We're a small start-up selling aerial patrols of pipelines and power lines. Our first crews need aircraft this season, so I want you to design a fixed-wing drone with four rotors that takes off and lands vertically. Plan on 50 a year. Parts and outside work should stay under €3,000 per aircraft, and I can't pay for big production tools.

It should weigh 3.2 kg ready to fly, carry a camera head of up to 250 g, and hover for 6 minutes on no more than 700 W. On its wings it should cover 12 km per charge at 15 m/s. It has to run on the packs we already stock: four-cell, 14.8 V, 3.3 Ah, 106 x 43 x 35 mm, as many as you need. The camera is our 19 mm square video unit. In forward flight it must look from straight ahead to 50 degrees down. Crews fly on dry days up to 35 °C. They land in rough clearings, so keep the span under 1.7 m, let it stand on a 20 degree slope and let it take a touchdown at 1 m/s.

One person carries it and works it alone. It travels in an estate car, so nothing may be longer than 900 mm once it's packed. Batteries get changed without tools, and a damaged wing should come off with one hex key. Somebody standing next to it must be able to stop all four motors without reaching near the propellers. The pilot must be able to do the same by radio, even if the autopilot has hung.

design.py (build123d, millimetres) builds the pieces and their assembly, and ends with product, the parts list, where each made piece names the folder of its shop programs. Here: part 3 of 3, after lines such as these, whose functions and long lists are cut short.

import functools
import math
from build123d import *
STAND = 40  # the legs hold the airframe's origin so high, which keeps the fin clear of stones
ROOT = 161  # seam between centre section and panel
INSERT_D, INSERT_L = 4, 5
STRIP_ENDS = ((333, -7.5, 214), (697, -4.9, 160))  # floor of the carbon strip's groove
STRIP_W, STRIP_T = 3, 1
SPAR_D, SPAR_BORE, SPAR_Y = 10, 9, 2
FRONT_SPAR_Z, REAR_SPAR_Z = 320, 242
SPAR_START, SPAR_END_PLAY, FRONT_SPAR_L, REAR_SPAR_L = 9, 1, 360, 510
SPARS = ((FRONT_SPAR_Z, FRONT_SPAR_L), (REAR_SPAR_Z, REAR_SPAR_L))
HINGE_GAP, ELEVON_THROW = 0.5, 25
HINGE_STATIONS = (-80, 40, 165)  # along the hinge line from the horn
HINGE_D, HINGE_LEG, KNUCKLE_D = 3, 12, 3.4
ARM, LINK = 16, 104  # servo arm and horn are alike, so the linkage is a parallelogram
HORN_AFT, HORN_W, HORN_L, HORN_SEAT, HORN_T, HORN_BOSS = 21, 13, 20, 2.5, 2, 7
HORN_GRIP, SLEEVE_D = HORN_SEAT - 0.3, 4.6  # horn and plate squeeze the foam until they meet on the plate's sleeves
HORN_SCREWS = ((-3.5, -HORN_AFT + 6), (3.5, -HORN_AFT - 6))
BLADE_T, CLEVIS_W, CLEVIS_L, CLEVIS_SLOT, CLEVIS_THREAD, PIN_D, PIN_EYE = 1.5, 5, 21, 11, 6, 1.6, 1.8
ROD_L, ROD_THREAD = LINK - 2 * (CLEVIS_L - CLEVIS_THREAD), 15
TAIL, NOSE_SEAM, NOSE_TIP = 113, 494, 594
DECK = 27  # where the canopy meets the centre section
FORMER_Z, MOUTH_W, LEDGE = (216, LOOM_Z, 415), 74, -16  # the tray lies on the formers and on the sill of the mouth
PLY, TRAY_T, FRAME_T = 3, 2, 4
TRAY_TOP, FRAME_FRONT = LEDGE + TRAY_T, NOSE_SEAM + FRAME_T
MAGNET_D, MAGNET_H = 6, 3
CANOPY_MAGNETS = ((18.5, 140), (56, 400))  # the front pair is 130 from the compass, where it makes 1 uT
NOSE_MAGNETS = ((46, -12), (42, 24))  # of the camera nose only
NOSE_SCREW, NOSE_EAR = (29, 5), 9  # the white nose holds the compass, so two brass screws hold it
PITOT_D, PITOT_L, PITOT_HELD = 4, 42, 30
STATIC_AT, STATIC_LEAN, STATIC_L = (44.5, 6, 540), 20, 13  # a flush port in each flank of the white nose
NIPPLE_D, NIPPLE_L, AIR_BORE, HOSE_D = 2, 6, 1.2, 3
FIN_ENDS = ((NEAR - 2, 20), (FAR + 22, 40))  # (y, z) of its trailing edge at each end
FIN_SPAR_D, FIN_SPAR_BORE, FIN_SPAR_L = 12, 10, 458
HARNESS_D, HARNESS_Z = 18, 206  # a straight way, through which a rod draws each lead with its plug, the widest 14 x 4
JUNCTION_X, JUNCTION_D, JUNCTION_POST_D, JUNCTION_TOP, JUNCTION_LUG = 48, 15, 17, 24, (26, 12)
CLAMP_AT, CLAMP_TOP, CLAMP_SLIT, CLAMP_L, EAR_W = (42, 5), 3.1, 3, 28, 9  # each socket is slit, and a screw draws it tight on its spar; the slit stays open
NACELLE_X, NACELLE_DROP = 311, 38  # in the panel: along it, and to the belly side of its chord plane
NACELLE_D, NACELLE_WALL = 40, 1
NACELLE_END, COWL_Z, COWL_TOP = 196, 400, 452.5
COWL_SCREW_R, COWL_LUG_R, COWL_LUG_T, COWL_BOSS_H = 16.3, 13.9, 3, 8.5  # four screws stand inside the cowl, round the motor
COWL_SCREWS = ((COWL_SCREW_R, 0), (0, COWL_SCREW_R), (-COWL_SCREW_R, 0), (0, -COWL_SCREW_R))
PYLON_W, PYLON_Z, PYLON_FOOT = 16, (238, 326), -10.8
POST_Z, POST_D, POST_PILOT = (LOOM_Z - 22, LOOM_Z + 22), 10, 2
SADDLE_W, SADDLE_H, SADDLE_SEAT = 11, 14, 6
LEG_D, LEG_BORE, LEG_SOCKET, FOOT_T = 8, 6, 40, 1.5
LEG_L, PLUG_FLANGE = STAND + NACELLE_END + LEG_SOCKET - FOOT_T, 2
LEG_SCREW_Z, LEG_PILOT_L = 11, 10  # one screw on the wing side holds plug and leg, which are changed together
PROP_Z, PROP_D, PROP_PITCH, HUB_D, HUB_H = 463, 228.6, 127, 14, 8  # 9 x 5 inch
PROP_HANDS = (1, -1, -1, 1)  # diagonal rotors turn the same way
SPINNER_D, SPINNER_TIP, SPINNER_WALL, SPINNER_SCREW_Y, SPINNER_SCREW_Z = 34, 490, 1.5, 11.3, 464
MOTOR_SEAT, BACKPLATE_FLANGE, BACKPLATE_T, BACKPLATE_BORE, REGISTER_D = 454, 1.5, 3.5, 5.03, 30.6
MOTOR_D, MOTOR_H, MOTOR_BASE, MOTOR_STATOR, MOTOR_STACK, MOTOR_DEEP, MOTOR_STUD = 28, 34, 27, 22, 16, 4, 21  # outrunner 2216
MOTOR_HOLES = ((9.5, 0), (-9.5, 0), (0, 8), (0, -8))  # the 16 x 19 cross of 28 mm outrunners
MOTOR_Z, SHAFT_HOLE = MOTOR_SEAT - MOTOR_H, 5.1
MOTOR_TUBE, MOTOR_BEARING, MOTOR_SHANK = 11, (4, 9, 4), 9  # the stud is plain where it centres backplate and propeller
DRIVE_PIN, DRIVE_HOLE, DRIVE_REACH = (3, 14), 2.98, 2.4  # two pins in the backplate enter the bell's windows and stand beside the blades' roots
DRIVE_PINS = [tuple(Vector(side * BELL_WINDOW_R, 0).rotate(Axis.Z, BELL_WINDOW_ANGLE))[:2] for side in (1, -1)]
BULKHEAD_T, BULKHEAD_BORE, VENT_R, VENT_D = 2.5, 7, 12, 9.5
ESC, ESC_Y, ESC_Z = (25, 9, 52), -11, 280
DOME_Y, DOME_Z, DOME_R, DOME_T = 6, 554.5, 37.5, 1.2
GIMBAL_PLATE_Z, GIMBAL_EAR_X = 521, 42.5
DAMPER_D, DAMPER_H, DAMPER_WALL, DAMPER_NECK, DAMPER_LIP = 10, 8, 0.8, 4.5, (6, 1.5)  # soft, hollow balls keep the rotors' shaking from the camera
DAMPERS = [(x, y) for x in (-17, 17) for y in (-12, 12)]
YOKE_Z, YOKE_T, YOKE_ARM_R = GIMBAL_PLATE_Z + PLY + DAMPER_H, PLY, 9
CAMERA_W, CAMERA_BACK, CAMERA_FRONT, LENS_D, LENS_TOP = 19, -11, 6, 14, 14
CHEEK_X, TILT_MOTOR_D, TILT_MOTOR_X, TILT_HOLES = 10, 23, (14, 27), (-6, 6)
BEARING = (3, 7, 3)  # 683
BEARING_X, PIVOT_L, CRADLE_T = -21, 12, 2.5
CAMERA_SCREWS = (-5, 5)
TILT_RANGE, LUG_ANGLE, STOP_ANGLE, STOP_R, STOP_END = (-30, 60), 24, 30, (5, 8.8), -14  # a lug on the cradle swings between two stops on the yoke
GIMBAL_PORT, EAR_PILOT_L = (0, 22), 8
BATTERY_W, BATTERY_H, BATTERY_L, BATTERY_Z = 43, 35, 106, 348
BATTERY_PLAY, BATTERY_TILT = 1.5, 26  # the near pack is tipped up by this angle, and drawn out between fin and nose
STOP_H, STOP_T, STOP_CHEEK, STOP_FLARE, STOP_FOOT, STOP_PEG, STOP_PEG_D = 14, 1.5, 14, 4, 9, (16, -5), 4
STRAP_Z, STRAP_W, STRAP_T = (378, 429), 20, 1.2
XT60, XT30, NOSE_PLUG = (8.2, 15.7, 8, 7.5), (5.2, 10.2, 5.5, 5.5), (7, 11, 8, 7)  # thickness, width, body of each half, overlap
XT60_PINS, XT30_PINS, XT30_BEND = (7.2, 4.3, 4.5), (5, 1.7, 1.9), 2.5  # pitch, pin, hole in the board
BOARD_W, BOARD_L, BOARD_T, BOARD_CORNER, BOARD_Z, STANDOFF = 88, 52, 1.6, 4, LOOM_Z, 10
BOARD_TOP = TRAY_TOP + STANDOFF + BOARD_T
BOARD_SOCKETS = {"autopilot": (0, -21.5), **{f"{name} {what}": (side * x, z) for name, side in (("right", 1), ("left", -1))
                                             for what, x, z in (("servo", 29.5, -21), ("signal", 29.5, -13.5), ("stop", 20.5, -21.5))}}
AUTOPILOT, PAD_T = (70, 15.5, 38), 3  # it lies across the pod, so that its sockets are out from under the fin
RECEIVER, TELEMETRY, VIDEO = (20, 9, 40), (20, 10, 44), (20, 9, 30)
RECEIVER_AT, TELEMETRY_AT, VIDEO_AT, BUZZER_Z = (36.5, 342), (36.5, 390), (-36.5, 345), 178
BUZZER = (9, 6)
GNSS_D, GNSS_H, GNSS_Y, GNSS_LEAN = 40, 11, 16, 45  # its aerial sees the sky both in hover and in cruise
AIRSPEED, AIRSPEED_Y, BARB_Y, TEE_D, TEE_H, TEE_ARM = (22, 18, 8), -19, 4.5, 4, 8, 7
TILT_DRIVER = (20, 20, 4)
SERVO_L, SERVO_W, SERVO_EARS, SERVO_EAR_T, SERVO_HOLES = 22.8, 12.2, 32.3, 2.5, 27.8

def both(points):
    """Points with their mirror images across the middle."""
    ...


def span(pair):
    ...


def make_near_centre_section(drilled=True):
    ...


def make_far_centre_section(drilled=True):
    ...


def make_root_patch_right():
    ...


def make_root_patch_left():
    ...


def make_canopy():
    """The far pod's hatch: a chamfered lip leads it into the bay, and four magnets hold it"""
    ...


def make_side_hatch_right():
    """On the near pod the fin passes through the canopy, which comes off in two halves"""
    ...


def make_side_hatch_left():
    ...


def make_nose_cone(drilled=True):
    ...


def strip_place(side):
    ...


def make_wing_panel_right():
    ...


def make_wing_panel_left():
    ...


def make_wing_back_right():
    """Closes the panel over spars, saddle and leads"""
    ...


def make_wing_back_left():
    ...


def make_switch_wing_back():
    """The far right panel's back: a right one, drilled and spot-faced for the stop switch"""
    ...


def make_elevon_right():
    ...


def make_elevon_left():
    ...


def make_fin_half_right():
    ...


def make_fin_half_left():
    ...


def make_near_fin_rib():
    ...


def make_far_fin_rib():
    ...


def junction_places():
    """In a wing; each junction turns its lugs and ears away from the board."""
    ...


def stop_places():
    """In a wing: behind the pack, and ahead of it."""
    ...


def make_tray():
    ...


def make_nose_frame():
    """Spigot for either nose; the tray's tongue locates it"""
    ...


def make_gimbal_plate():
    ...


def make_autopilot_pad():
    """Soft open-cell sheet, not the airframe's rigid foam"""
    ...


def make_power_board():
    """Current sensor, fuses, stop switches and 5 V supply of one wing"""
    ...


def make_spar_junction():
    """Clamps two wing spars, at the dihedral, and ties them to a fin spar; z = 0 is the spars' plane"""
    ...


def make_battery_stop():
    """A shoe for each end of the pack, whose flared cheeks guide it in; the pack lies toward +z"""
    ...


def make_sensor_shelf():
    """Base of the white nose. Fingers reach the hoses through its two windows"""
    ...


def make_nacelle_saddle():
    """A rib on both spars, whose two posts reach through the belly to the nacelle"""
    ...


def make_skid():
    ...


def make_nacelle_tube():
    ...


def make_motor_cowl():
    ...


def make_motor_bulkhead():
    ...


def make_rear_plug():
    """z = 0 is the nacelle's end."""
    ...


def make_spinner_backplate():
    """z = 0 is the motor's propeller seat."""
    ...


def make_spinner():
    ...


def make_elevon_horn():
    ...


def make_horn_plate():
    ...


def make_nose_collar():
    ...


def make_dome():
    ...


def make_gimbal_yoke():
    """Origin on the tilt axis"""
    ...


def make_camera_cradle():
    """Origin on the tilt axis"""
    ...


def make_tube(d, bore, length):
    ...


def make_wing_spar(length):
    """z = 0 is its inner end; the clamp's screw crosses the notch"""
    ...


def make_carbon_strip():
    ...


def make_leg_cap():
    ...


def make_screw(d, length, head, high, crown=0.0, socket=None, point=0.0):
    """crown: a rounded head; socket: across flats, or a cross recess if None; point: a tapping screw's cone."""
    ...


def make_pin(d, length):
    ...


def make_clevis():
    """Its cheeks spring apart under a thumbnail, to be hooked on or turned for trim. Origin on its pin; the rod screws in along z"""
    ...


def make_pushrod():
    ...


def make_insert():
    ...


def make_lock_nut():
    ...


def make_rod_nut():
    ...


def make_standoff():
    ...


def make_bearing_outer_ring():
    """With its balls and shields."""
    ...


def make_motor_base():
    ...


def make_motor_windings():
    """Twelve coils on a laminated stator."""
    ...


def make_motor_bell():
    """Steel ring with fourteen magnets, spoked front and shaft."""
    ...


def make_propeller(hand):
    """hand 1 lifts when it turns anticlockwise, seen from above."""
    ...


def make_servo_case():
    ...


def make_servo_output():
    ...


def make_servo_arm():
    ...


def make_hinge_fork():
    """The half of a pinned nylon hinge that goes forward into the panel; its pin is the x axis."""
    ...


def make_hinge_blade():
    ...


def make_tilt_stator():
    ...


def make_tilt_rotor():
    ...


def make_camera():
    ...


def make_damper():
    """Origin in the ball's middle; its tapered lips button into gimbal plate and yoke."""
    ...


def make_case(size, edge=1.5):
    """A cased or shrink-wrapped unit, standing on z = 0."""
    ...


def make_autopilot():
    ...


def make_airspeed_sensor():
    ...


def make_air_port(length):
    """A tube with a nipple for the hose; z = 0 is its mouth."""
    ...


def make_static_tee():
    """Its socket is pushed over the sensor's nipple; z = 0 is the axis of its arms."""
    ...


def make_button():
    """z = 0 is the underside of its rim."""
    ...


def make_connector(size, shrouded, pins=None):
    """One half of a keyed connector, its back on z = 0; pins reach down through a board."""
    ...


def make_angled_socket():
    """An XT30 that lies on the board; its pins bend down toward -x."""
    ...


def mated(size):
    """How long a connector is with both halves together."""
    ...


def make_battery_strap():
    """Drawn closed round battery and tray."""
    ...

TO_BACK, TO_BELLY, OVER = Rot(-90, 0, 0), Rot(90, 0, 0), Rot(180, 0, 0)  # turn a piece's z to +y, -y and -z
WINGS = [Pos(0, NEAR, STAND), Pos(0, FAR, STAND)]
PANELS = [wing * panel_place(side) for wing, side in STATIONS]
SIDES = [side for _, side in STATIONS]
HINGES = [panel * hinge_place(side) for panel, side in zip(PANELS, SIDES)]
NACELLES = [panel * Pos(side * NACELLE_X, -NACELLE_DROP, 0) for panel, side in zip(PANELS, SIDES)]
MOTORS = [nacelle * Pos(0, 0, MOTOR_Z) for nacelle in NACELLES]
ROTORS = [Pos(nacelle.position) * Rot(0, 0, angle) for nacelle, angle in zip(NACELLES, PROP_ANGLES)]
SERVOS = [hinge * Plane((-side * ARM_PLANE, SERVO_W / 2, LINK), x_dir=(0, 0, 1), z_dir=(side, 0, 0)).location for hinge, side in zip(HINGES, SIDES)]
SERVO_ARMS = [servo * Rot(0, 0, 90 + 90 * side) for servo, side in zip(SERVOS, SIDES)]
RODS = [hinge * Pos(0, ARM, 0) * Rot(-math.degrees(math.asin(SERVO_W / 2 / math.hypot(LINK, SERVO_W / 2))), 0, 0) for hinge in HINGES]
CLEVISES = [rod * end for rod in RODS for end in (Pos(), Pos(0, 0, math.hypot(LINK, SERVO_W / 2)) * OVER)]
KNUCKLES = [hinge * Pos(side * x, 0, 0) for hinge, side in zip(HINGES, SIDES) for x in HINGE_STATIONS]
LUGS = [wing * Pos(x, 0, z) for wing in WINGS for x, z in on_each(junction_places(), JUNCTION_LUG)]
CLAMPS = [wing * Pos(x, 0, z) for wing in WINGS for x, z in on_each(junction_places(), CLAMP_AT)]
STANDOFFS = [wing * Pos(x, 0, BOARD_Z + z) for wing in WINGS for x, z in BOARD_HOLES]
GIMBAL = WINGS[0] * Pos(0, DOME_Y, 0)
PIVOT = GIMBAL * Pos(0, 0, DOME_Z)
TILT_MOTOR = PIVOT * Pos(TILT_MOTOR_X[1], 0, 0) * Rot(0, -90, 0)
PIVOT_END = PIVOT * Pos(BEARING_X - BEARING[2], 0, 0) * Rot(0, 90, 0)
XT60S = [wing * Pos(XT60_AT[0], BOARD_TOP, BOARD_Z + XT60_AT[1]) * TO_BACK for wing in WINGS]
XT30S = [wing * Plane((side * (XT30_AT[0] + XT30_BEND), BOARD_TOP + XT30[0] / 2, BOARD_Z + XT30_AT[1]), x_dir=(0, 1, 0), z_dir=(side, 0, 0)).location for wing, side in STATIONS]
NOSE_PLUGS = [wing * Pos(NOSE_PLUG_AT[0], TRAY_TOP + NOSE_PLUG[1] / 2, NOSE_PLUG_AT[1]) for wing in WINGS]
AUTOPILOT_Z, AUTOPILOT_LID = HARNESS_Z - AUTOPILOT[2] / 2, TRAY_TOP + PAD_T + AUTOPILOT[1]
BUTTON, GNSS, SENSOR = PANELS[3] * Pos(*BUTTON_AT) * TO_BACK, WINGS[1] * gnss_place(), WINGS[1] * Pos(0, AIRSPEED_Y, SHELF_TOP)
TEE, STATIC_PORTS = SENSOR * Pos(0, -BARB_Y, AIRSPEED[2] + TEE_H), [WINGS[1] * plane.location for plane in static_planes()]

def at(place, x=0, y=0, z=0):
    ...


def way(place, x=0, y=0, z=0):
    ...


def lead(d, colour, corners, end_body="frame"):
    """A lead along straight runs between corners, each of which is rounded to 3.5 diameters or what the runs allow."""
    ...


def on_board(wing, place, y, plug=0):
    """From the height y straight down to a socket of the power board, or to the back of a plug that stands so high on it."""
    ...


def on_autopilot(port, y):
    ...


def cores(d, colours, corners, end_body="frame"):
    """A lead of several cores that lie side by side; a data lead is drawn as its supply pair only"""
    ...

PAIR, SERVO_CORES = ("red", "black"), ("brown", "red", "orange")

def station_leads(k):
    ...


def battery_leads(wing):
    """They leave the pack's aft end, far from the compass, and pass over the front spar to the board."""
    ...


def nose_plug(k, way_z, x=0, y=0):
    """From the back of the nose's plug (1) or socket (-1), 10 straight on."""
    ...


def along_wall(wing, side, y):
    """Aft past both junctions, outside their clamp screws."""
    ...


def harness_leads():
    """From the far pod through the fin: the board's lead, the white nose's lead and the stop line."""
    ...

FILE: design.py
def near_pod_leads():
    near = WINGS[0]

    def from_unit(size, place, dx, y):
        return [at(near, place[0] + dx, high, place[1] + 14) for high in (TRAY_TOP + size[1], y)]

    video_end = [at(near, VIDEO_AT[0], TRAY_TOP + VIDEO[1] / 2, VIDEO_AT[1] + VIDEO[2] + run) for run in (10, 0)]
    kill = [at(near, JUNCTION_X - 2, 22, z) for z in (FRONT_SPAR_Z + 14, BOARD_Z - 6)]
    return [*cores(1.2, PAIR, from_unit(RECEIVER, RECEIVER_AT, 5, 15) + along_wall(near, 1, 15) + on_autopilot("receiver", 15)),
            *cores(1, PAIR, from_unit(RECEIVER, RECEIVER_AT, -4, 22) + kill + on_board(near, BOARD_SOCKETS["right stop"], 22)),
            *cores(1.2, PAIR, from_unit(TELEMETRY, TELEMETRY_AT, 3, 18.5) + along_wall(near, 1, 18.5) + on_autopilot("telemetry", 18.5)),
            *cores(1.2, PAIR, from_unit(VIDEO, VIDEO_AT, 2, 15) + along_wall(near, -1, 15) + on_autopilot("video", 15)),
            *cores(1.2, PAIR, [*nose_plug(0, -1, 0, 2.5), at(near, -42, 18.5, BATTERY_Z + 30), *along_wall(near, -1, 18.5), *on_autopilot("camera", 18.5)]),
            lead(1, "yellow", nose_plug(0, -1, 0, -2) + video_end),
            *cores(1, PAIR, [at(near, 0, TRAY_TOP + BUZZER[1], BUZZER_Z), at(near, 0, 13, BUZZER_Z), *on_autopilot("buzzer", 13)])]


def white_nose_leads():
    far, top = WINGS[1], AIRSPEED[2] + NIPPLE_L
    edge = [at(GNSS, -GNSS_D / 2 - out, 0, GNSS_H / 2) for out in (8, 0)]
    return [*cores(1.2, PAIR, [*nose_plug(1, 1), at(far, -16, 8, 474), at(far, -28, 19, NOSE_SEAM - 6), *edge]),
            *cores(1, PAIR, [*(at(SENSOR, -AIRSPEED[0] / 2 - out, 0, AIRSPEED[2] / 2) for out in (0, 9)), at(GNSS, -16, -6, -12), at(GNSS, -16, -6, 0)]),
            lead(HOSE_D, "clear", [at(SENSOR, 0, BARB_Y, top), at(SENSOR, 0, BARB_Y, top + 10), at(far, z=NOSE_TIP - PITOT_L - 8), at(far, z=NOSE_TIP - PITOT_L)]),
            *(lead(HOSE_D, "clear", [at(TEE, side * TEE_ARM), at(TEE, side * (TEE_ARM + 14)), at(port, z=-STATIC_L - 11), at(port, z=-STATIC_L)])
              for side, port in zip((1, -1), STATIC_PORTS))]


def camera_nose_leads():
    near, port_y, driver, motor_x = WINGS[0], DOME_Y + GIMBAL_PORT[1], GIMBAL_PLATE_Z - TILT_DRIVER[2], TILT_MOTOR_X[1] - 2.2

    def to_camera(x):
        return [*nose_plug(0, 1, x, 3), at(near, x - 24, 18, 490), at(near, x - 4, port_y, 510), at(near, x - 4, port_y, DOME_Z - 20),
                at(PIVOT, x, 27, -12), at(PIVOT, x, 24, -3), at(PIVOT, x, CAMERA_W / 2, -3)]

    def to_stator(x, angle):
        rim = PIVOT * Rot(angle, 0, 0)
        return [at(GIMBAL, x, 6, driver), at(GIMBAL, x, 6, driver - 7), at(near, x, port_y, driver - 7), at(near, x, port_y, YOKE_Z + 8 - x),
                at(rim, motor_x - 5, 22, -7), at(rim, motor_x, 19, 0), at(rim, motor_x, TILT_MOTOR_D / 2, 0)]

    return [*cores(1, PAIR, to_camera(1.2), "camera"), lead(1, "yellow", to_camera(-1.2), "camera"),
            *cores(1.2, PAIR, [*nose_plug(0, 1, 0, -2.5), at(near, -28, -6, 484), at(GIMBAL, -6, 0, 505), at(GIMBAL, -6, 0, driver)]),
            *cores(1, ("black",) * 3, to_stator(5, 0)),  # phases
            *cores(0.8, ("red", "black", "white"), to_stator(1.5, 25))]  # encoder


if __name__ == "__main__":
    foam = {"Near centre section": make_near_centre_section(), "Far centre section": make_far_centre_section(), "Canopy": make_canopy(),
            "Side hatch left": make_side_hatch_left(), "Side hatch right": make_side_hatch_right(), "Nose cone": make_nose_cone(),
            "Root patch left": make_root_patch_left(), "Root patch right": make_root_patch_right(),
            "Wing panel left": make_wing_panel_left(), "Wing panel right": make_wing_panel_right(),
            "Wing back left": make_wing_back_left(), "Wing back right": make_wing_back_right(), "Switch wing back": make_switch_wing_back(),
            "Elevon left": make_elevon_left(), "Elevon right": make_elevon_right(), "Fin half left": make_fin_half_left(), "Fin half right": make_fin_half_right()}
    near, far = WINGS

    def copies(piece, places):
        return [place * piece for place in places]

    def spar_places(z, ahead):
        """Each spar's notch faces its clamp's screw: ahead (1) or aft (-1)"""
        return [panel * Pos(side * SPAR_START, SPAR_Y, z) * Rot(0, side * 90, 0) * Rot(0, 0, 90 + 90 * side * ahead) for panel, side in zip(PANELS, SIDES)]

    def on_tray(wing, x, z, size, lift=0):
        return wing * Pos(x, TRAY_TOP + lift + size[1] / 2, z)

    def plugged(size, sockets):
        return [socket * Pos(0, 0, mated(size)) * Rot(0, 180, 0) for socket in sockets]

    prop_top, pack = PROP_Z + HUB_H / 2, (BATTERY_W, BATTERY_H, BATTERY_L)
    small_tapping = {length: make_screw(2.2, length, 4.2, 1.8, 0.8, point=1.8) for length in (9.5, 13)}
    assembly = Compound(children=[
        near * foam["Near centre section"],  # Near centre section-1
        far * foam["Far centre section"],  # Far centre section-1
        far * foam["Canopy"],  # Canopy-1
        near * foam["Side hatch left"],  # Side hatch left-1
        near * foam["Side hatch right"],  # Side hatch right-1
        far * foam["Nose cone"],  # Nose cone-1
        *copies(foam["Root patch left"], WINGS),  # Root patch left
        *copies(foam["Root patch right"], WINGS),  # Root patch right
        *copies(foam["Wing panel left"], PANELS[::2]),  # Wing panel left
        *copies(foam["Wing panel right"], PANELS[1::2]),  # Wing panel right
        *copies(foam["Wing back left"], PANELS[::2]),  # Wing back left
        PANELS[1] * foam["Wing back right"],  # Wing back right-1
        PANELS[3] * foam["Switch wing back"],  # Switch wing back-1
        *copies(foam["Elevon left"], PANELS[::2]),  # Elevon left
        *copies(foam["Elevon right"], PANELS[1::2]),  # Elevon right
        Pos(0, 0, STAND) * foam["Fin half left"],  # Fin half left-1
        Pos(0, 0, STAND) * foam["Fin half right"],  # Fin half right-1
        Pos(0, 0, STAND) * Pos(0, *FIN_ENDS[0]) * TO_BELLY * make_near_fin_rib(),  # Near fin rib-1
        Pos(0, FIN_ENDS[1][0] + PLY, STAND + FIN_ENDS[1][1]) * TO_BELLY * make_far_fin_rib(),  # Far fin rib-1
        near * make_skid(),  # Skid-1
        *copies(make_tube(FIN_SPAR_D, FIN_SPAR_BORE, FIN_SPAR_L), [near * Pos(0, TRAY_TOP, z) * TO_BACK for z, _ in SPARS]),  # Fin spar
        *copies(make_wing_spar(FRONT_SPAR_L), spar_places(FRONT_SPAR_Z, 1)),  # Front spar
        *copies(make_wing_spar(REAR_SPAR_L), spar_places(REAR_SPAR_Z, -1)),  # Rear spar
        *copies(make_carbon_strip(), [panel * strip_place(side) for panel, side in zip(PANELS, SIDES)]),  # Carbon strip
        *copies(make_spar_junction(), [wing * place for wing in WINGS for place in junction_places()]),  # Spar junction
        *copies(make_tray(), [wing * Pos(0, TRAY_TOP, 0) * TO_BELLY for wing in WINGS]),  # Tray
        *copies(make_battery_stop(), [wing * place for wing in WINGS for place in stop_places()]),  # Battery stop
        *copies(make_nose_frame(), [wing * Pos(0, 0, NOSE_SEAM) for wing in WINGS]),  # Nose frame
        *copies(make_insert(), [lug * Pos(0, TRAY_TOP, 0) * TO_BELLY for lug in LUGS]
                + [nacelle * Pos(0, NACELLE_DROP + PYLON_FOOT - POST_PILOT, z) * TO_BACK for nacelle in NACELLES for z in POST_Z]
                + [clamp * Pos(0, TRAY_TOP, 0) * TO_BELLY for clamp in CLAMPS] + [far * Pos(x, y, FRAME_FRONT) * OVER for x, y in both([NOSE_SCREW])]),  # Insert
        *copies(make_screw(3, 16, 5.7, 1.65, 1.3, 2), [clamp * Pos(0, CLAMP_TOP, 0) * TO_BACK for clamp in CLAMPS]),  # Clamp screw
        *copies(make_screw(3, 8, 5.7, 1.65, 1.3, 2), [far * Pos(x, y, NOSE_SEAM) * OVER for x, y in both([NOSE_SCREW])]),  # Nose screw
        *copies(make_screw(3, 8, 5.7, 1.65, 1.3, 2), [lug * Pos(0, LEDGE, 0) * TO_BELLY for lug in LUGS]),  # Junction screw
        *copies(make_standoff(), [post * Pos(0, TRAY_TOP, 0) * TO_BACK for post in STANDOFFS]),  # Standoff
        *copies(make_screw(3, 6, 5.7, 1.65, 1.3, 2), [post * Pos(0, LEDGE, 0) * TO_BELLY for post in STANDOFFS]),  # Plate screw
        *copies(make_screw(3, 6, 5.7, 1.65, 1.3, 2), [post * Pos(0, BOARD_TOP, 0) * TO_BACK for post in STANDOFFS]),  # Board screw
        *copies(make_power_board(), [wing * Pos(0, BOARD_TOP - BOARD_T, BOARD_Z) * TO_BACK for wing in WINGS]),  # Power board
        on_tray(near, 0, BATTERY_Z, pack) * make_case(pack, 3),  # Near battery-1
        on_tray(far, 0, BATTERY_Z, pack) * make_case(pack, 3),  # Far battery-1
        *copies(make_battery_strap(), [wing * Pos(0, 0, z) for wing in WINGS for z in STRAP_Z]),  # Battery strap
        *copies(make_connector(XT60, True, XT60_PINS), XT60S),  # XT60 socket
        *copies(make_connector(XT60, False), plugged(XT60, XT60S)),  # XT60 plug
        *copies(make_angled_socket(), XT30S),  # XT30 socket
        *copies(make_connector(XT30, True), plugged(XT30, XT30S)),  # XT30 plug
        *copies(make_connector(NOSE_PLUG, True), NOSE_PLUGS),  # Nose socket
        *copies(make_connector(NOSE_PLUG, False), plugged(NOSE_PLUG, NOSE_PLUGS)),  # Nose plug
        near * Pos(0, TRAY_TOP, HARNESS_Z) * TO_BACK * make_autopilot_pad(),  # Autopilot pad-1
        on_tray(near, 0, AUTOPILOT_Z, AUTOPILOT, PAD_T) * make_autopilot(),  # Autopilot-1
        on_tray(near, *VIDEO_AT, VIDEO) * make_case(VIDEO),  # Video transmitter-1
        on_tray(near, *RECEIVER_AT, RECEIVER) * make_case(RECEIVER),  # Radio receiver-1
        on_tray(near, *TELEMETRY_AT, TELEMETRY) * make_case(TELEMETRY),  # Telemetry radio-1
        BUTTON * make_button(),  # Safety button-1
        near * Pos(0, TRAY_TOP, BUZZER_Z) * TO_BACK * make_pin(*BUZZER),  # Buzzer-1
        far * make_sensor_shelf(),  # Sensor shelf-1
        GNSS * make_pin(GNSS_D, GNSS_H),  # Satellite receiver-1
        SENSOR * make_airspeed_sensor(),  # Airspeed sensor-1
        TEE * make_static_tee(),  # Static tee-1
        far * Pos(0, 0, NOSE_TIP) * make_air_port(PITOT_L),  # Pitot tube-1
        *copies(make_air_port(STATIC_L), STATIC_PORTS),  # Static port
        *copies(make_pin(MAGNET_D, MAGNET_H), [wing * Pos(x, y, z) * TO_BACK for wing in WINGS for y in (DECK - MAGNET_H, DECK) for x, z in both(CANOPY_MAGNETS)]
                + [near * Pos(x, y, z) for z in (FRAME_FRONT - MAGNET_H, FRAME_FRONT) for x, y in both(NOSE_MAGNETS)]),  # Magnet
        *copies(make_nacelle_saddle(), [panel * Pos(side * NACELLE_X, 0, 0) for panel, side in zip(PANELS, SIDES)]),  # Nacelle saddle
        *copies(make_nacelle_tube(), NACELLES),  # Nacelle tube
        *copies(make_screw(3, 25, 5.5, 3, socket=2.5), [nacelle * Pos(0, NACELLE_DROP + SADDLE_SEAT, z) * TO_BACK for nacelle in NACELLES for z in POST_Z]),  # Nacelle screw
        *copies(make_rear_plug(), [nacelle * Pos(0, 0, NACELLE_END) for nacelle in NACELLES]),  # Rear plug
        *copies(make_tube(LEG_D, LEG_BORE, LEG_L), [nacelle * Pos(0, 0, FOOT_T - STAND) for nacelle in NACELLES]),  # Leg
        *copies(make_leg_cap(), [nacelle * Pos(0, 0, -STAND) for nacelle in NACELLES]),  # Leg cap
        *copies(small_tapping[9.5], [nacelle * Pos(0, NACELLE_D / 2, NACELLE_END + LEG_SCREW_Z) * TO_BACK for nacelle in NACELLES]),  # Leg screw
        *copies(make_case(ESC), [nacelle * Pos(0, ESC_Y + ESC[1] / 2, ESC_Z) for nacelle in NACELLES]),  # Speed controller
        *copies(make_motor_cowl(), NACELLES),  # Motor cowl
        *copies(small_tapping[13], [motor * Pos(x, y, COWL_LUG_T) for motor in MOTORS for x, y in COWL_SCREWS]),  # Cowl screw

        *copies(make_motor_bulkhead(), [motor * Pos(0, 0, -BULKHEAD_T) for motor in MOTORS]),  # Motor bulkhead
        *copies(make_screw(3, 6, 5.7, 1.65, 1.3, 2), [motor * Pos(x, y, -BULKHEAD_T) * OVER for motor in MOTORS for x, y in MOTOR_HOLES]),  # Motor screw
        *copies(make_motor_base(), MOTORS),  # Motor base
        *copies(make_motor_windings(), MOTORS),  # Motor windings
        *copies(make_tube(MOTOR_BEARING[1], MOTOR_BEARING[0], MOTOR_BEARING[2]), [motor * Pos(0, 0, z) for motor in MOTORS for z in (0, MOTOR_H - 3 - MOTOR_BEARING[2])]),  # Motor bearing
        *copies(make_motor_bell(), [rotor * Pos(0, 0, MOTOR_Z) for rotor in ROTORS]),  # Motor bell
        *copies(make_spinner_backplate(), [rotor * Pos(0, 0, MOTOR_SEAT) for rotor in ROTORS]),  # Spinner backplate
        *copies(make_pin(*DRIVE_PIN), [rotor * Pos(x, y, MOTOR_SEAT - DRIVE_REACH) for rotor in ROTORS for x, y in DRIVE_PINS]),  # Drive pin
        *copies(make_propeller(1), [rotor * Pos(0, 0, PROP_Z) for rotor, hand in zip(ROTORS, PROP_HANDS) if hand > 0]),  # Propeller CCW
        *copies(make_propeller(-1), [rotor * Pos(0, 0, PROP_Z) for rotor, hand in zip(ROTORS, PROP_HANDS) if hand < 0]),  # Propeller CW
        *copies(make_tube(10, 5.3, 1), [rotor * Pos(0, 0, prop_top) for rotor in ROTORS]),  # Propeller washer
        *copies(make_lock_nut(), [rotor * Pos(0, 0, prop_top + 1) for rotor in ROTORS]),  # Propeller nut
        *copies(make_spinner(), ROTORS),  # Spinner
        *copies(make_screw(2.5, 10, 4.5, 2.5, socket=2), [rotor * Pos(0, y, SPINNER_SCREW_Z) for rotor in ROTORS for y in (SPINNER_SCREW_Y, -SPINNER_SCREW_Y)]),  # Spinner screw
        *copies(make_servo_case(), SERVOS),  # Servo case
        *copies(make_servo_output(), SERVOS),  # Servo output
        *copies(make_servo_arm(), SERVO_ARMS),  # Servo arm
        *copies(make_pushrod(), [rod * Pos(0, 0, CLEVIS_L - CLEVIS_THREAD) * OVER for rod in RODS]),  # Pushrod
        *copies(make_rod_nut(), [clevis * Pos(0, 0, CLEVIS_L) for clevis in CLEVISES]),  # Rod nut
        *copies(make_clevis(), CLEVISES),  # Clevis
        *copies(make_elevon_horn(), HINGES),  # Elevon horn
        *copies(make_horn_plate(), HINGES),  # Horn plate
        *copies(small_tapping[13], [hinge * Pos(x, -HORN_GRIP - HORN_T, z) * TO_BELLY for hinge in HINGES for x, z in HORN_SCREWS]),  # Horn screw
        *copies(make_hinge_fork(), KNUCKLES),  # Hinge fork
        *copies(make_hinge_blade(), KNUCKLES),  # Hinge blade
        near * make_nose_collar(),  # Nose collar-1
        PIVOT * make_dome(),  # Dome-1
        GIMBAL * Pos(0, 0, GIMBAL_PLATE_Z) * make_gimbal_plate(),  # Gimbal plate-1
        *copies(small_tapping[9.5], [GIMBAL * Pos(x, 0, GIMBAL_PLATE_Z) * OVER for x in (GIMBAL_EAR_X, -GIMBAL_EAR_X)]),  # Tapping screw
        GIMBAL * Pos(0, 0, GIMBAL_PLATE_Z - TILT_DRIVER[2]) * make_case(TILT_DRIVER, 0.5),  # Tilt driver-1
        *copies(make_damper(), [GIMBAL * Pos(x, y, YOKE_Z - DAMPER_H / 2) for x, y in DAMPERS]),  # Damper
        PIVOT * make_gimbal_yoke(),  # Gimbal yoke-1
        TILT_MOTOR * make_tilt_stator(),  # Tilt motor stator-1
        TILT_MOTOR * make_tilt_rotor(),  # Tilt motor rotor-1
        PIVOT * make_camera_cradle(),  # Camera cradle-1
        PIVOT * make_camera(),  # Camera-1
        *copies(make_screw(2, 6, 3.8, 2, socket=1.5), [PIVOT * Pos(TILT_MOTOR_X[1] + 3, y, 0) * Rot(0, 90, 0) for y in TILT_HOLES]),  # Stator screw
        *copies(make_screw(2, 5, 3.8, 2, socket=1.5), [PIVOT * Pos(CHEEK_X + 2.2, y, 0) * Rot(0, -90, 0) for y in TILT_HOLES]
                + [PIVOT * Pos(x, 0, CAMERA_BACK - CRADLE_T) * OVER for x in CAMERA_SCREWS]),  # Cradle screw
        PIVOT_END * make_bearing_outer_ring(),  # Bearing outer ring-1
        PIVOT_END * make_tube(4.3, BEARING[0], BEARING[2]),  # Bearing inner ring-1
        PIVOT_END * make_pin(BEARING[0], PIVOT_L),  # Pivot pin-1
    ])

    # ======== How the copies belong together

    def of(name, k, each=1, skip=0):
        """The copies of a piece that belong to station or wing k."""
        return [f"{name}-{skip + k * each + i + 1}" for i in range(each)]

    def one(name, k):
        return f"{name}-{k + 1}"

    def handed(name, k):
        return f"{name} {'right' if SIDES[k] > 0 else 'left'}-{k // 2 + 1}"

    def propeller(k):
        return f"Propeller {'CCW' if PROP_HANDS[k] > 0 else 'CW'}-{k // 2 + 1}"

    def put(names, direction, travel):
        return {"put": [names] if isinstance(names, str) else names, "from": list(direction), "travel": travel}

    def group(name, first, *steps):
        return {"group": name, "steps": [{"put": [first] if isinstance(first, str) else first}, *steps]}

    def glued(host, *names):
        return [[name, host, "glue"] for name in names]

    def female(d, pitch, start, end):
        return {"male": False, "d": d, "pitch": pitch, "from": list(start), "to": list(end)}

    AHEAD, AFT, BACK, BELLY, RIGHT, LEFT = (0, 0, 1), (0, 0, -1), (0, 1, 0), (0, -1, 0), (1, 0, 0), (-1, 0, 0)
    CENTRES = ("Near centre section-1", "Far centre section-1")
    bodies, joins, joints, loops, drives = {"frame": []}, [], [], [], []
    panel_steps, propeller_steps = [], []

    for k, (panel, hinge, side) in enumerate(zip(PANELS, HINGES, SIDES)):
        n = k + 1
        back, belly, outward = way(panel, y=1), way(panel, y=-1), way(panel, x=side)
        wing_panel, wing_back, elevon = handed("Wing panel", k), "Switch wing back-1" if k == 3 else handed("Wing back", k), handed("Elevon", k)
        tube, saddle, spars = one("Nacelle tube", k), one("Nacelle saddle", k), [one("Front spar", k), one("Rear spar", k)]
        forks, blades, clevises, pins = of("Hinge fork", k, 3), of("Hinge blade", k, 3), of("Clevis", k, 2), of("Drive pin", k, 2)
        inserts, cowl_screws, nuts = of("Insert", k, 2, len(LUGS)), of("Cowl screw", k, 4), of("Rod nut", k, 2)
        motor = [one("Motor base", k), one("Motor windings", k), *of("Motor bearing", k, 2), one("Motor bell", k)]
        servo = [one("Servo case", k), one("Servo output", k), one("Servo arm", k)]
        backplate, on_shaft = one("Spinner backplate", k), [propeller(k), one("Propeller washer", k), one("Propeller nut", k), one("Spinner", k)]
        # The pins key propeller and backplate to the bell: a hand on the blades holds the motor while the lock nut is turned, and neither direction of running undoes it.
        bodies[f"rotor {n}"] = [motor[-1], backplate, *pins, *on_shaft, *of("Spinner screw", k, 2)]
        bodies[f"servo arm {n}"] = servo[1:]
        bodies[f"pushrod {n}"] = [one("Pushrod", k), *nuts, *clevises]
        bodies[f"elevon {n}"] = [elevon, one("Elevon horn", k), one("Horn plate", k), *of("Horn screw", k, 2), *blades]
        line, throw = way(hinge, x=1), [-ELEVON_THROW, ELEVON_THROW]
        joints += [{"name": f"rotor {n}", "type": "hinge", "on": "frame", "moves": f"rotor {n}", "at": list(at(ROTORS[k], z=MOTOR_Z)), "axis": [0, 0, PROP_HANDS[k]]},
                   {"name": f"elevon servo {n}", "type": "hinge", "on": "frame", "moves": f"servo arm {n}", "at": list(at(hinge, 0, SERVO_W / 2, LINK)), "axis": line, "range": throw},
                   {"name": f"pushrod {n}", "type": "hinge", "on": f"servo arm {n}", "moves": f"pushrod {n}", "at": list(CLEVISES[2 * k + 1].position), "axis": line},
                   {"name": f"elevon {n}", "type": "hinge", "on": "frame", "moves": f"elevon {n}", "at": list(at(hinge, side * HINGE_STATIONS[1])), "axis": line}]
        loops.append({"between": [f"pushrod {n}", f"elevon {n}"], "at": list(CLEVISES[2 * k].position), "axis": line})
        # A rotor lifts 9 N at 9,300 rpm with 0.14 N m, and 14 N at 11,700; an elevon at full throw and 25 m/s asks 0.06 N m.
        drives += [{"joint": f"rotor {n}", "by": [motor[0], motor[-1]], "rated": 0.15, "peak": 0.22, "speed": 11700 * 6},
                   {"joint": f"elevon servo {n}", "by": servo[:2], "rated": 0.06, "peak": 0.18, "speed": 600}]
        joins += glued(wing_panel, *spars, wing_back, one("Carbon strip", k), *forks) + glued(wing_back, *spars)
        joins += glued(wing_back, servo[0])  # centred first, then set in hot melt, which alcohol frees
        joins += glued(saddle, *spars) + glued(elevon, *blades)
        joins += [[spar, junction, "clamp"] for spar, junction in zip(spars, of("Spar junction", k // 2, 2))]  # two screws and three plugs free a panel, and a fourth plug the one with the stop switch
        joins += glued(one("Leg", k), one("Rear plug", k), one("Leg cap", k))
        joins += glued(tube, one("Speed controller", k))  # a bead of silicone through the port, which also holds its leads and is cut to change it
        joins += [[insert, tube, "press"] for insert in inserts]  # all inserts are knurled and set hot
        joins += [[pin, backplate, "press"] for pin in pins]
        panel_steps.append([  # a cord is shut in under the wing's back, and draws the leads of servo and nacelle through; a second one draws the stop switch's
            group(f"panel {n}", wing_panel,
                  group(f"spars {n}", saddle, put(spars, outward, 330)), put(f"@spars {n}", back, 40),
                  put(wing_back, back, 25), *([put("Safety button-1", back, 30)] if k == 3 else []), put(one("Carbon strip", k), belly, 10), put(servo, back, 30),
                  group(f"elevon {n}", elevon, put(one("Elevon horn", k), back, 15), put(one("Horn plate", k), belly, 15), put(of("Horn screw", k, 2), belly, 20),
                        *(put(list(pair), way(hinge, z=1), 20) for pair in zip(forks, blades))),
                  {"put": [f"@elevon {n}"], "path": [way(hinge, z=-HINGE_LEG - 0.5), [0, 0, -70]]},
                  group(f"pushrod {n}", one("Pushrod", k), *(put(pair[end], way(RODS[k], z=2 * end - 1), 12) for pair in (nuts, clevises) for end in (0, 1))),
                  put(f"@pushrod {n}", back, 20),
                  group(f"nacelle {n}", tube, put(inserts, back, 15), put(one("Speed controller", k), AHEAD, 145),
                        group(f"leg {n}", one("Rear plug", k), put(one("Leg", k), AFT, 45), put(one("Leg cap", k), AFT, 10)),
                        put(f"@leg {n}", AFT, 50), put(one("Leg screw", k), back, 15),
                        group(f"motor {n}", one("Motor cowl", k), put(one("Motor bulkhead", k), AFT, 30), put(motor, AHEAD, 40), put(of("Motor screw", k, 4), AFT, 35)),
                        put(f"@motor {n}", AHEAD, 30), put(cowl_screws, AHEAD, 70)),
                  put(f"@nacelle {n}", belly, 20), put(of("Nacelle screw", k, 2), back, 40)),
            put(f"@panel {n}", outward, ROOT)])
        propeller_steps += [group(f"backplate {n}", backplate, put(pins, AHEAD, 10)), put(f"@backplate {n}", AHEAD, 30),
                            *(put(name, AHEAD, 30) for name in on_shaft), put(of("Spinner screw", k, 2), AHEAD, 30)]

    first_clamp_insert = len(LUGS) + len(NACELLES) * len(POST_Z)
    shelf_inserts = of("Insert", 0, 2, first_clamp_insert + len(CLAMPS))
    frame_magnets, nose_magnets = of("Magnet", 4, 4), of("Magnet", 5, 4)
    wing_groups, closing = [], []
    for k, centre in enumerate(CENTRES):
        tray, frame, junctions, stops = one("Tray", k), one("Nose frame", k), of("Spar junction", k, 2), of("Battery stop", k, 2)
        deck_magnets, lid_magnets = of("Magnet", 2 * k, 4), of("Magnet", 2 * k + 1, 4)
        lids = [["Side hatch right-1", "Side hatch left-1"] * 2, ["Canopy-1"] * 4][k]
        patches, straps = [one("Root patch left", k), one("Root patch right", k)], of("Battery strap", k, 2)
        battery, board = ("Near battery-1", "Far battery-1")[k], one("Power board", k)
        soldered, plugs = [one("XT60 socket", k), *of("XT30 socket", k, 2)], [*of("XT30 plug", k, 2), one("XT60 plug", k), one("Nose plug", k)]
        taped = [one("Nose socket", k), *(["Autopilot pad-1", "Video transmitter-1", "Radio receiver-1", "Telemetry radio-1", "Buzzer-1"], [])[k]]
        joins += glued(centre, tray, frame, *patches, *deck_magnets) + glued(tray, *stops)
        joins += glued(tray, *taped)  # double-sided tape, which peels off
        joins += [[magnet, lid, "glue"] for magnet, lid in zip(lid_magnets, lids)] + [[a, b, "magnet"] for a, b in zip(deck_magnets, lid_magnets)]
        joins += [[strap, held, "tie"] for strap in straps for held in (tray, battery)]  # closed by hook and loop on the pack's flank
        joins += [[socket, board, "solder"] for socket in soldered]
        joins += [[plug, plug.replace("plug", "socket"), "press"] for plug in plugs]  # their sprung contacts hold them, and the nose's plug has a latch
        tray_steps = []
        for i, junction in enumerate(junctions, 2 * k):
            inserts = of("Insert", i, 2) + of("Insert", i, 2, first_clamp_insert)
            joins += [[insert, junction, "press"] for insert in inserts] + glued(one("Fin spar", i % 2), junction)
            tray_steps += [group(f"junction {i + 1}", junction, put(inserts, BELLY, 10)), put(f"@junction {i + 1}", BACK, 20), put(of("Junction screw", i, 2), BELLY, 15)]
        tray_steps += [put(of("Standoff", k, 4), BACK, 15), put(of("Plate screw", k, 4), BELLY, 15), group(f"board {k + 1}", board, put(soldered, BACK, 10)), put(f"@board {k + 1}", BACK, 20),
                       put(of("Board screw", k, 4), BACK, 25), put(stops, BACK, 20), put(taped, BACK, 20)]
        own = [[put(frame_magnets, AHEAD, 10), put("Autopilot-1", BACK, 60), put("Skid-1", BELLY, 30)], []][k]
        wing_groups.append(group(("near wing", "far wing")[k], centre, put(deck_magnets, BACK, 10), put(patches, BELLY, 20),
                                 group(f"tray {k + 1}", tray, *tray_steps), put(f"@tray {k + 1}", BACK, 60), put(frame, AHEAD, 15), *own,
                                 *panel_steps[2 * k], *panel_steps[2 * k + 1], put(of("Clamp screw", k, 4), BACK, 45),
                                 *({"put": [plug], "path": [[side * (XT30[3] + 1), 0, 0], [0, XT30[0] + 1, 0], [side * -8, 0, 0], [0, 50, 0]]} for plug, side in zip(plugs, (-1, 1)))))
        tipped = {"put": [battery], "turn": {"at": list(at(near, 0, TRAY_TOP + STOP_H, BATTERY_Z)), "axis": list(LEFT), "angle": BATTERY_TILT},
                  "path": [way(Rot(-BATTERY_TILT, 0, 0), z=1.5 * BATTERY_L)]}
        closing += [{"put": [plugs[3]], "path": [[0, 0, 9], [0, 50, 0]]},
                    (tipped, put(battery, BACK, 60))[k], {"put": straps, "in_place": "threaded"}, put(plugs[2], BACK, 40)]  # the noses stay on
        for lid in dict.fromkeys(lids):
            name, sideways = lid[:-2].lower(), {"Side hatch right-1": 60, "Side hatch left-1": -60}.get(lid)
            closing += [group(name, lid, put([m for m, owner in zip(lid_magnets, lids) if owner == lid], BELLY, 10)),
                        {"put": ["@" + name], "path": [[0, 7, 0], [sideways, 0, 0]]} if sideways else put("@" + name, BACK, 30)]

    fin_halves, fin_spars, dampers = ["Fin half left-1", "Fin half right-1"], of("Fin spar", 0, 2), of("Damper", 0, 4)
    tilt_motor, bearing = ["Tilt motor stator-1", "Tilt motor rotor-1"], ["Bearing outer ring-1", "Bearing inner ring-1"]
    bodies["camera"] = ["Camera cradle-1", "Camera-1", tilt_motor[1], *of("Cradle screw", 0, 4), bearing[1], "Pivot pin-1"]
    # The camera tilts 60 toward the belly and 30 toward the back: it sees the ground in cruise, and the collar's ring hides it in hover.
    joints.append({"name": "camera tilt", "type": "hinge", "on": "frame", "moves": "camera", "at": list(PIVOT.position), "axis": [1, 0, 0], "range": list(TILT_RANGE)})
    drives.append({"joint": "camera tilt", "by": tilt_motor, "rated": 0.012, "peak": 0.025, "speed": 90})
    for half in fin_halves:
        joins += glued(half, *fin_spars, "Near fin rib-1", "Far fin rib-1", *CENTRES)
    joins += glued(*fin_halves) + glued(CENTRES[0], "Skid-1") + glued("Switch wing back-1", "Safety button-1")
    joins += glued("Nose cone-1", "Pitot tube-1", *of("Static port", 0, 2), "Sensor shelf-1")
    joins += glued("Nose frame-1", *frame_magnets) + glued("Nose collar-1", *nose_magnets) + [[a, b, "magnet"] for a, b in zip(frame_magnets, nose_magnets)]
    joins += glued("Nose collar-1", "Dome-1")  # silicone all round
    joins += glued("Gimbal yoke-1", bearing[0]) + glued("Camera cradle-1", "Pivot pin-1")
    joins += glued("Autopilot pad-1", "Autopilot-1") + glued("Gimbal plate-1", "Tilt driver-1")  # double-sided tape
    joins += glued("Sensor shelf-1", "Satellite receiver-1", "Airspeed sensor-1")  # double-sided tape
    joins += [["Static tee-1", "Airspeed sensor-1", "press"], *([insert, "Sensor shelf-1", "press"] for insert in shelf_inserts)]
    joins += [[bearing[1], "Pivot pin-1", "press"], *([damper, plate, "snap"] for damper in dampers for plate in ("Gimbal yoke-1", "Gimbal plate-1"))]

    order = [
        wing_groups[0], {"put": ["@near wing"]},
        group("fin", fin_halves[0], put(fin_spars, RIGHT, 20), put(fin_halves[1], RIGHT, 20), put("Near fin rib-1", BELLY, 10), put("Far fin rib-1", BACK, 10)),
        put("@fin", BACK, 70), wing_groups[1], put("@far wing", BACK, 90),
        group("white nose", "Nose cone-1", put("Pitot tube-1", AHEAD, 50), *(put(one("Static port", k), way(port, z=1), 20) for k, port in enumerate(STATIC_PORTS)),
              group("sensors", "Sensor shelf-1", put(shelf_inserts, AFT, 10), put("Satellite receiver-1", way(GNSS, z=1), 10), put("Airspeed sensor-1", AHEAD, 10), put("Static tee-1", AHEAD, 10)),
              put("@sensors", AFT, 50)),
        put("@white nose", AHEAD, 20), put(of("Nose screw", 0, 2), AFT, 20),
        group("camera nose", "Nose collar-1", put(nose_magnets, AFT, 12), put("Dome-1", AFT, 105),
              group("gimbal", "Gimbal yoke-1",
                    group("cradle", "Camera cradle-1", put(tilt_motor, RIGHT, 10), put(of("Cradle screw", 0, 2), LEFT, 35), put("Camera-1", AHEAD, 25), put(of("Cradle screw", 1, 2), AFT, 10)),
                    put("@cradle", AHEAD, 30), put(of("Stator screw", 0, 2), RIGHT, 10),
                    group("pivot", bearing, put("Pivot pin-1", RIGHT, 10)),  # pressed in flush, with the inner ring lying on the anvil
                    put("@pivot", LEFT, 15),  # slips into yoke and cradle together, with retaining compound
                    put(dampers, AFT, 10), put("Gimbal plate-1", AFT, 10), put("Tilt driver-1", AFT, 10)),
              put("@gimbal", AFT, 80), put(of("Tapping screw", 0, 2), AFT, 40)),
        put("@camera nose", AHEAD, 20), *closing,
        *propeller_steps]  # the motors are tried bare, and the packs are unplugged again while the propellers go on

    def made(name, material, finish, **more):
        return {name: {"folder": name.lower().replace(" ", "_"), "material": material, "finish": finish, **more}}

    def unit(name, finish, grams, material="plastic", **more):
        return {"bought": name, "material": material, "finish": finish, "grams": grams, **more}

    def carbon(name, area, length):
        return unit(name, "black plastic", round(area * length * 0.00155, 1), "carbon fibre")

    def carbon_tube(d, bore, length, worked=""):
        return carbon(f"carbon tube {d} x {bore} x {length:g}{worked}", math.pi / 4 * (d * d - bore * bore), length)

    MOTOR, SERVO = "brushless outrunner motor 2216, 1100 KV, 14.8 V 400 W for 30 s, M5 propeller seat", "hobby servo micro 13 g, metal gears, 0.18 N m"
    TILT, HINGE = "brushless gimbal motor 1806 with magnetic encoder, 5 V 2 W", "pinned nylon hinge point 3 x 24"
    PACK = "lithium polymer battery pack 4S 14.8 V 3300 mAh 35C, protected against short circuit and deep discharge, with balancer and thermistor"
    pieces = {}
    for name in foam:
        pieces |= made(name, "foam", "white plastic")
    for name in ("Tray", "Nose frame", "Gimbal plate", "Near fin rib", "Far fin rib"):
        pieces |= made(name, "plywood", "maple")
    for name in ("Nacelle tube", "Motor cowl", "Rear plug", "Spinner", "Nose collar", "Gimbal yoke", "Camera cradle"):
        pieces |= made(name, "PA12", "black plastic")
    for name in ("Spar junction", "Nacelle saddle", "Elevon horn", "Horn plate", "Battery stop", "Sensor shelf"):
        pieces |= made(name, "PA12", "white plastic")
    pieces |= made("Skid", "PA12", "#d40d16 paint") | made("Dome", "acrylic", "clear") | made("Autopilot pad", "foam", "dark grey plastic")
    pieces |= made("Motor bulkhead", "phenolic laminate", "brown plastic")
    pieces |= made("Power board", "FR4", "green")
    pieces |= made("Spinner backplate", "aluminium 6061-T6", "black anodised", threads=[female(2.5, 0.45, (0, y, BACKPLATE_T), (0, y, 0)) for y in (SPINNER_SCREW_Y, -SPINNER_SCREW_Y)])
    pieces |= {name: {"bought": size} for name, size in {  # every machine screw goes in with medium thread locker, but the clamp screws, which come out for each trip, have a nylon patch and are renewed once they turn easily
        "Insert": f"INSERT M3x{INSERT_L}", "Junction screw": "ISO7380 M3x8", "Plate screw": "ISO7380 M3x6", "Board screw": "ISO7380 M3x6", "Magnet": "MAGNET 6x3",
        "Nacelle screw": "ISO4762 M3x25", "Motor screw": "ISO7380 M3x6", "Propeller washer": "ISO7089 M5", "Propeller nut": "ISO7040 M5", "Spinner screw": "ISO4762 M2.5x10",
        "Rod nut": "ISO4032 M2", "Horn screw": "TAPPING 2.2x13", "Cowl screw": "TAPPING 2.2x13", "Tapping screw": "TAPPING 2.2x9.5",
        "Stator screw": "ISO4762 M2x6", "Cradle screw": "ISO4762 M2x5", "Clamp screw": "ISO7380 M3x16", "Leg screw": "TAPPING 2.2x9.5", "Drive pin": "ISO2338 {}x{}".format(*DRIVE_PIN),
        "Bearing outer ring": "BEARING 683", "Bearing inner ring": "BEARING 683", "Pivot pin": f"ISO2338 3x{PIVOT_L}"}.items()}
    pieces |= {
        "Nose screw": {"bought": "ISO7380 M3x8", "material": "brass", "finish": "brass"},
        "Clevis": unit("nylon snap clevis clip M2, pin 1.6", "white plastic", 0.4, "PA6", flexible=True, threads=[female(2, 0.4, (0, 0, CLEVIS_L), (0, 0, CLEVIS_SLOT + 0.5))]),
        "Pushrod": unit(f"steel pushrod 2 x {ROD_L}, both ends rolled M2", "zinc steel", 1.8, "steel",
                        threads=[{**female(2, 0.4, (0, 0, end), (0, 0, end + inward * ROD_THREAD)), "male": True} for end, inward in ((0, -1), (-ROD_L, 1))]),
        "Fin spar": carbon_tube(FIN_SPAR_D, FIN_SPAR_BORE, FIN_SPAR_L), "Leg": carbon_tube(LEG_D, LEG_BORE, LEG_L),
        "Front spar": carbon_tube(SPAR_D, SPAR_BORE, FRONT_SPAR_L, ", notched near one end"),
        "Rear spar": carbon_tube(SPAR_D, SPAR_BORE, REAR_SPAR_L, ", notched near one end"),
        "Carbon strip": carbon("pultruded carbon strip 3 x 1 x 368", STRIP_W * STRIP_T, math.dist(*STRIP_ENDS)),
        "Leg cap": unit("rubber end cap for 8 mm tube", "black rubber", 0.3, "rubber"),
        "Standoff": unit(f"hexagon standoff M3 x {STANDOFF}, female-female, 5.5 across flats, aluminium", "aluminium", 0.55, "aluminium",
                         threads=[female(3, 0.5, (0, 0, z), (0, 0, STANDOFF / 2)) for z in (0, STANDOFF)]),
        "Near battery": unit(PACK, "orange plastic", 330), "Far battery": unit(PACK, "orange plastic", 330),
        "Battery strap": unit("hook-and-loop battery strap 20 x 200", "black fabric", 3, "fabric", flexible=True),
        "XT60 socket": unit("XT60 connector, male, 60 A", "yellow plastic", 3.5), "XT60 plug": unit("XT60 connector, female, 60 A", "yellow plastic", 3.5),
        "XT30 socket": unit("XT30 board connector, angled, female, 30 A", "yellow plastic", 1.2), "XT30 plug": unit("XT30 connector, male, 30 A", "yellow plastic", 0.9),
        "Nose socket": unit("latched wire connector, 6 pins, male, 3 A", "black plastic", 1), "Nose plug": unit("latched wire connector, 6 pins, female, 3 A", "black plastic", 0.8),
        "Autopilot": unit("autopilot flight controller with gyroscopes, accelerometers and barometer, 9 outputs, 5 V 1.5 W", "grey plastic", 37),
        "Video transmitter": unit("video transmitter 5.8 GHz with aerial, 5 V 1.5 W", "black plastic", 12),
        "Radio receiver": unit("radio control receiver 2.4 GHz with aerials and a switched output, 5 V 0.3 W", "orange plastic", 10),
        "Telemetry radio": unit("telemetry radio 868 MHz with aerial, 5 V 0.5 W", "black plastic", 16),
        "Satellite receiver": unit("GNSS receiver with compass, 5 V 0.3 W", "black plastic", 24),
        "Airspeed sensor": unit("differential pressure airspeed sensor, 5 V 0.02 W", "blue plastic", 4),
        "Pitot tube": unit("pitot tube 4 x 42 with hose nipple 2", "aluminium", 1.1, "aluminium"),
        "Static port": unit("flush static port 4 x 13 with hose nipple 2", "white plastic", 0.1, "pom"), "Static tee": unit("push-on hose tee 2", "white plastic", 0.1, "PP"),
        "Safety button": unit("latching push switch 8.5 x 8.5 in a 12 mm bezel, 10 deep, 30 V 0.1 A", "red plastic", 3), "Buzzer": unit("buzzer 9 mm, 5 V 0.1 W", "black plastic", 1.5),
        "Speed controller": unit("brushless speed controller ESC 35 A, 2S to 4S", "blue plastic", 26),
        "Motor base": unit(MOTOR, "black anodised", 7, "aluminium 7075", threads=[female(3, 0.5, (x, y, 0), (x, y, MOTOR_DEEP)) for x, y in MOTOR_HOLES]),
        "Motor windings": unit(MOTOR, "copper", 33, "copper on silicon steel"), "Motor bearing": unit(MOTOR, "steel", 1, "bearing steel 100Cr6"),
        "Motor bell": unit(MOTOR, "black anodised", 30, "aluminium and steel", threads=[{**female(5, 0.8, (0, 0, MOTOR_H + MOTOR_SHANK), (0, 0, MOTOR_H + MOTOR_STUD)), "male": True}]),
        "Propeller CCW": unit("propeller 9 x 5, anticlockwise, bore 5", "dark grey plastic", 10, "carbon-filled nylon"),
        "Propeller CW": unit("propeller 9 x 5, clockwise, bore 5", "dark grey plastic", 10, "carbon-filled nylon"),
        "Servo case": unit(SERVO, "black plastic", 12.7, "pa6, glass-filled"), "Servo output": unit(SERVO, "brass", 0.7, "brass"), "Servo arm": unit(SERVO, "white plastic", 0.4, "pom"),
        "Hinge fork": unit(HINGE, "white plastic", 0.15, "PA6"), "Hinge blade": unit(HINGE, "white plastic", 0.1, "PA6"),
        "Tilt driver": unit("single-axis gimbal motor driver board, 5 V 1 A", "green plastic", 3),
        "Damper": unit("gimbal damping ball 10 x 17, hollow, silicone rubber 50 Shore A, for 4.5 mm holes", "black rubber", 0.3, "silicone"),
        "Tilt motor stator": unit(TILT, "black anodised", 10, "aluminium and steel", threads=[female(2, 0.4, (0, y, 0), (0, y, 4)) for y in TILT_HOLES]),
        "Tilt motor rotor": unit(TILT, "black anodised", 7, "aluminium and steel",
                                 threads=[female(2, 0.4, (0, y, span(TILT_MOTOR_X)), (0, y, span(TILT_MOTOR_X) - 3.7)) for y in TILT_HOLES]),
        "Camera": unit("video camera 19 x 19 with M12 lens, 5 V 1 W", "black plastic", 12, threads=[female(2, 0.4, (x, 0, CAMERA_BACK), (x, 0, CAMERA_BACK + 4)) for x in CAMERA_SCREWS]),
    }

    def flight(turns, roll, pitch, tilt):
        """The rotors' turns so far, and the elevons' angles for roll and pitch."""
        return {**{f"rotor {k + 1}": 360 * turns for k in range(4)}, **{f"elevon servo {k + 1}": pitch + roll * side for k, side in enumerate(SIDES)}, "camera tilt": tilt}

    product = {
        "name": "Biplane tail-sitter VTOL drone",
        "yearly": 50,
        "pieces": pieces,
        "bodies": bodies,
        "joins": joins,
        "joints": joints,
        "stops": [{"joint": "camera tilt", "at": end, "between": ["Camera cradle-1", "Gimbal yoke-1"]} for end in TILT_RANGE],
        "loops": loops,
        "drives": drives,
        "tools": [{"on": "Nose collar-1", "at": list(PIVOT.position), "payload_kg": 0.25}],  # the heaviest nose that is carried, with its dome and gimbal
        "balances": True,
        # Rails and what they feed:
        #   14.8 V, one rail in each wing, never joined: 21 A (near) or 27 A (far) in hover and 54 A at full throttle, from that wing's pack by 12 AWG and an XT60 (60 A).
        #     Behind the shunts each speed controller (35 A) has its own 30 A fuse, stop transistor, XT30 (30 A) and blue 16 AWG pair; three bullets join it to its motor.
        #     A motor takes 26.3 A at its peak of 0.22 N m; the autopilot scales the throttle by the pack's volts and amperes, so a fresh pack gives no more.
        #   5 V, 3 A from each board's converter, behind a 3 A fuse: that wing's two servos (0.8 A each at stall), and one of the autopilot's two diode-joined inputs.
        #     The autopilot passes 1.4 A on to the video transmitter, the radios, the buzzer and the two nose plugs: satellite receiver and airspeed sensor in the far nose,
        #     camera and tilt driver in the near one. The driver has three phases to the tilt motor, and supply, ground and signal to its encoder; it homes on a stop.
        #   Signals: four motor and four servo outputs, and each pack's own volts and amperes, pass by the two ten-core board leads (JST GH), and on by JST ZE plugs.
        #     The autopilot doesn't arm while a pack reads nothing, and lands when either is down to 3.4 V a cell, before its protection opens.
        #   Stop: the latching safety button and the receiver's switched output each ground the stop line, which runs to both boards and opens all four stop transistors
        #     without the autopilot. A broken stop line doesn't drop the aircraft. The packs are changed with the button in.
        "cables": [*(c for k in range(4) for c in station_leads(k)), *battery_leads(near), *battery_leads(far),
                   *harness_leads(), *near_pod_leads(), *white_nose_leads(), *camera_nose_leads()],
        "order": order,
        "show": [{"move": flight(1, 0, 0, 0), "seconds": 1},
                 {"move": flight(4, 0, ELEVON_THROW, 60), "seconds": 1.2, "steady": True},
                 {"move": flight(8, 0, -ELEVON_THROW, -30), "seconds": 1.3, "steady": True},
                 {"move": flight(11, ELEVON_THROW, 0, 20), "seconds": 1, "steady": True},
                 {"move": flight(14, -ELEVON_THROW, 0, 45), "seconds": 1, "steady": True},
                 {"move": flight(16, 0, 0, 0), "seconds": 1}],
        "spec": {"grams": 3200,
                 "size": [1500, None, STAND + NOSE_TIP], "volts": 14.8, "watts": 700, "run_hours": 0.1},  # in hover at 3.65 kg with its leads, until a fifth of the far pack is left; on its wings about 240 W and 19 minutes
    }
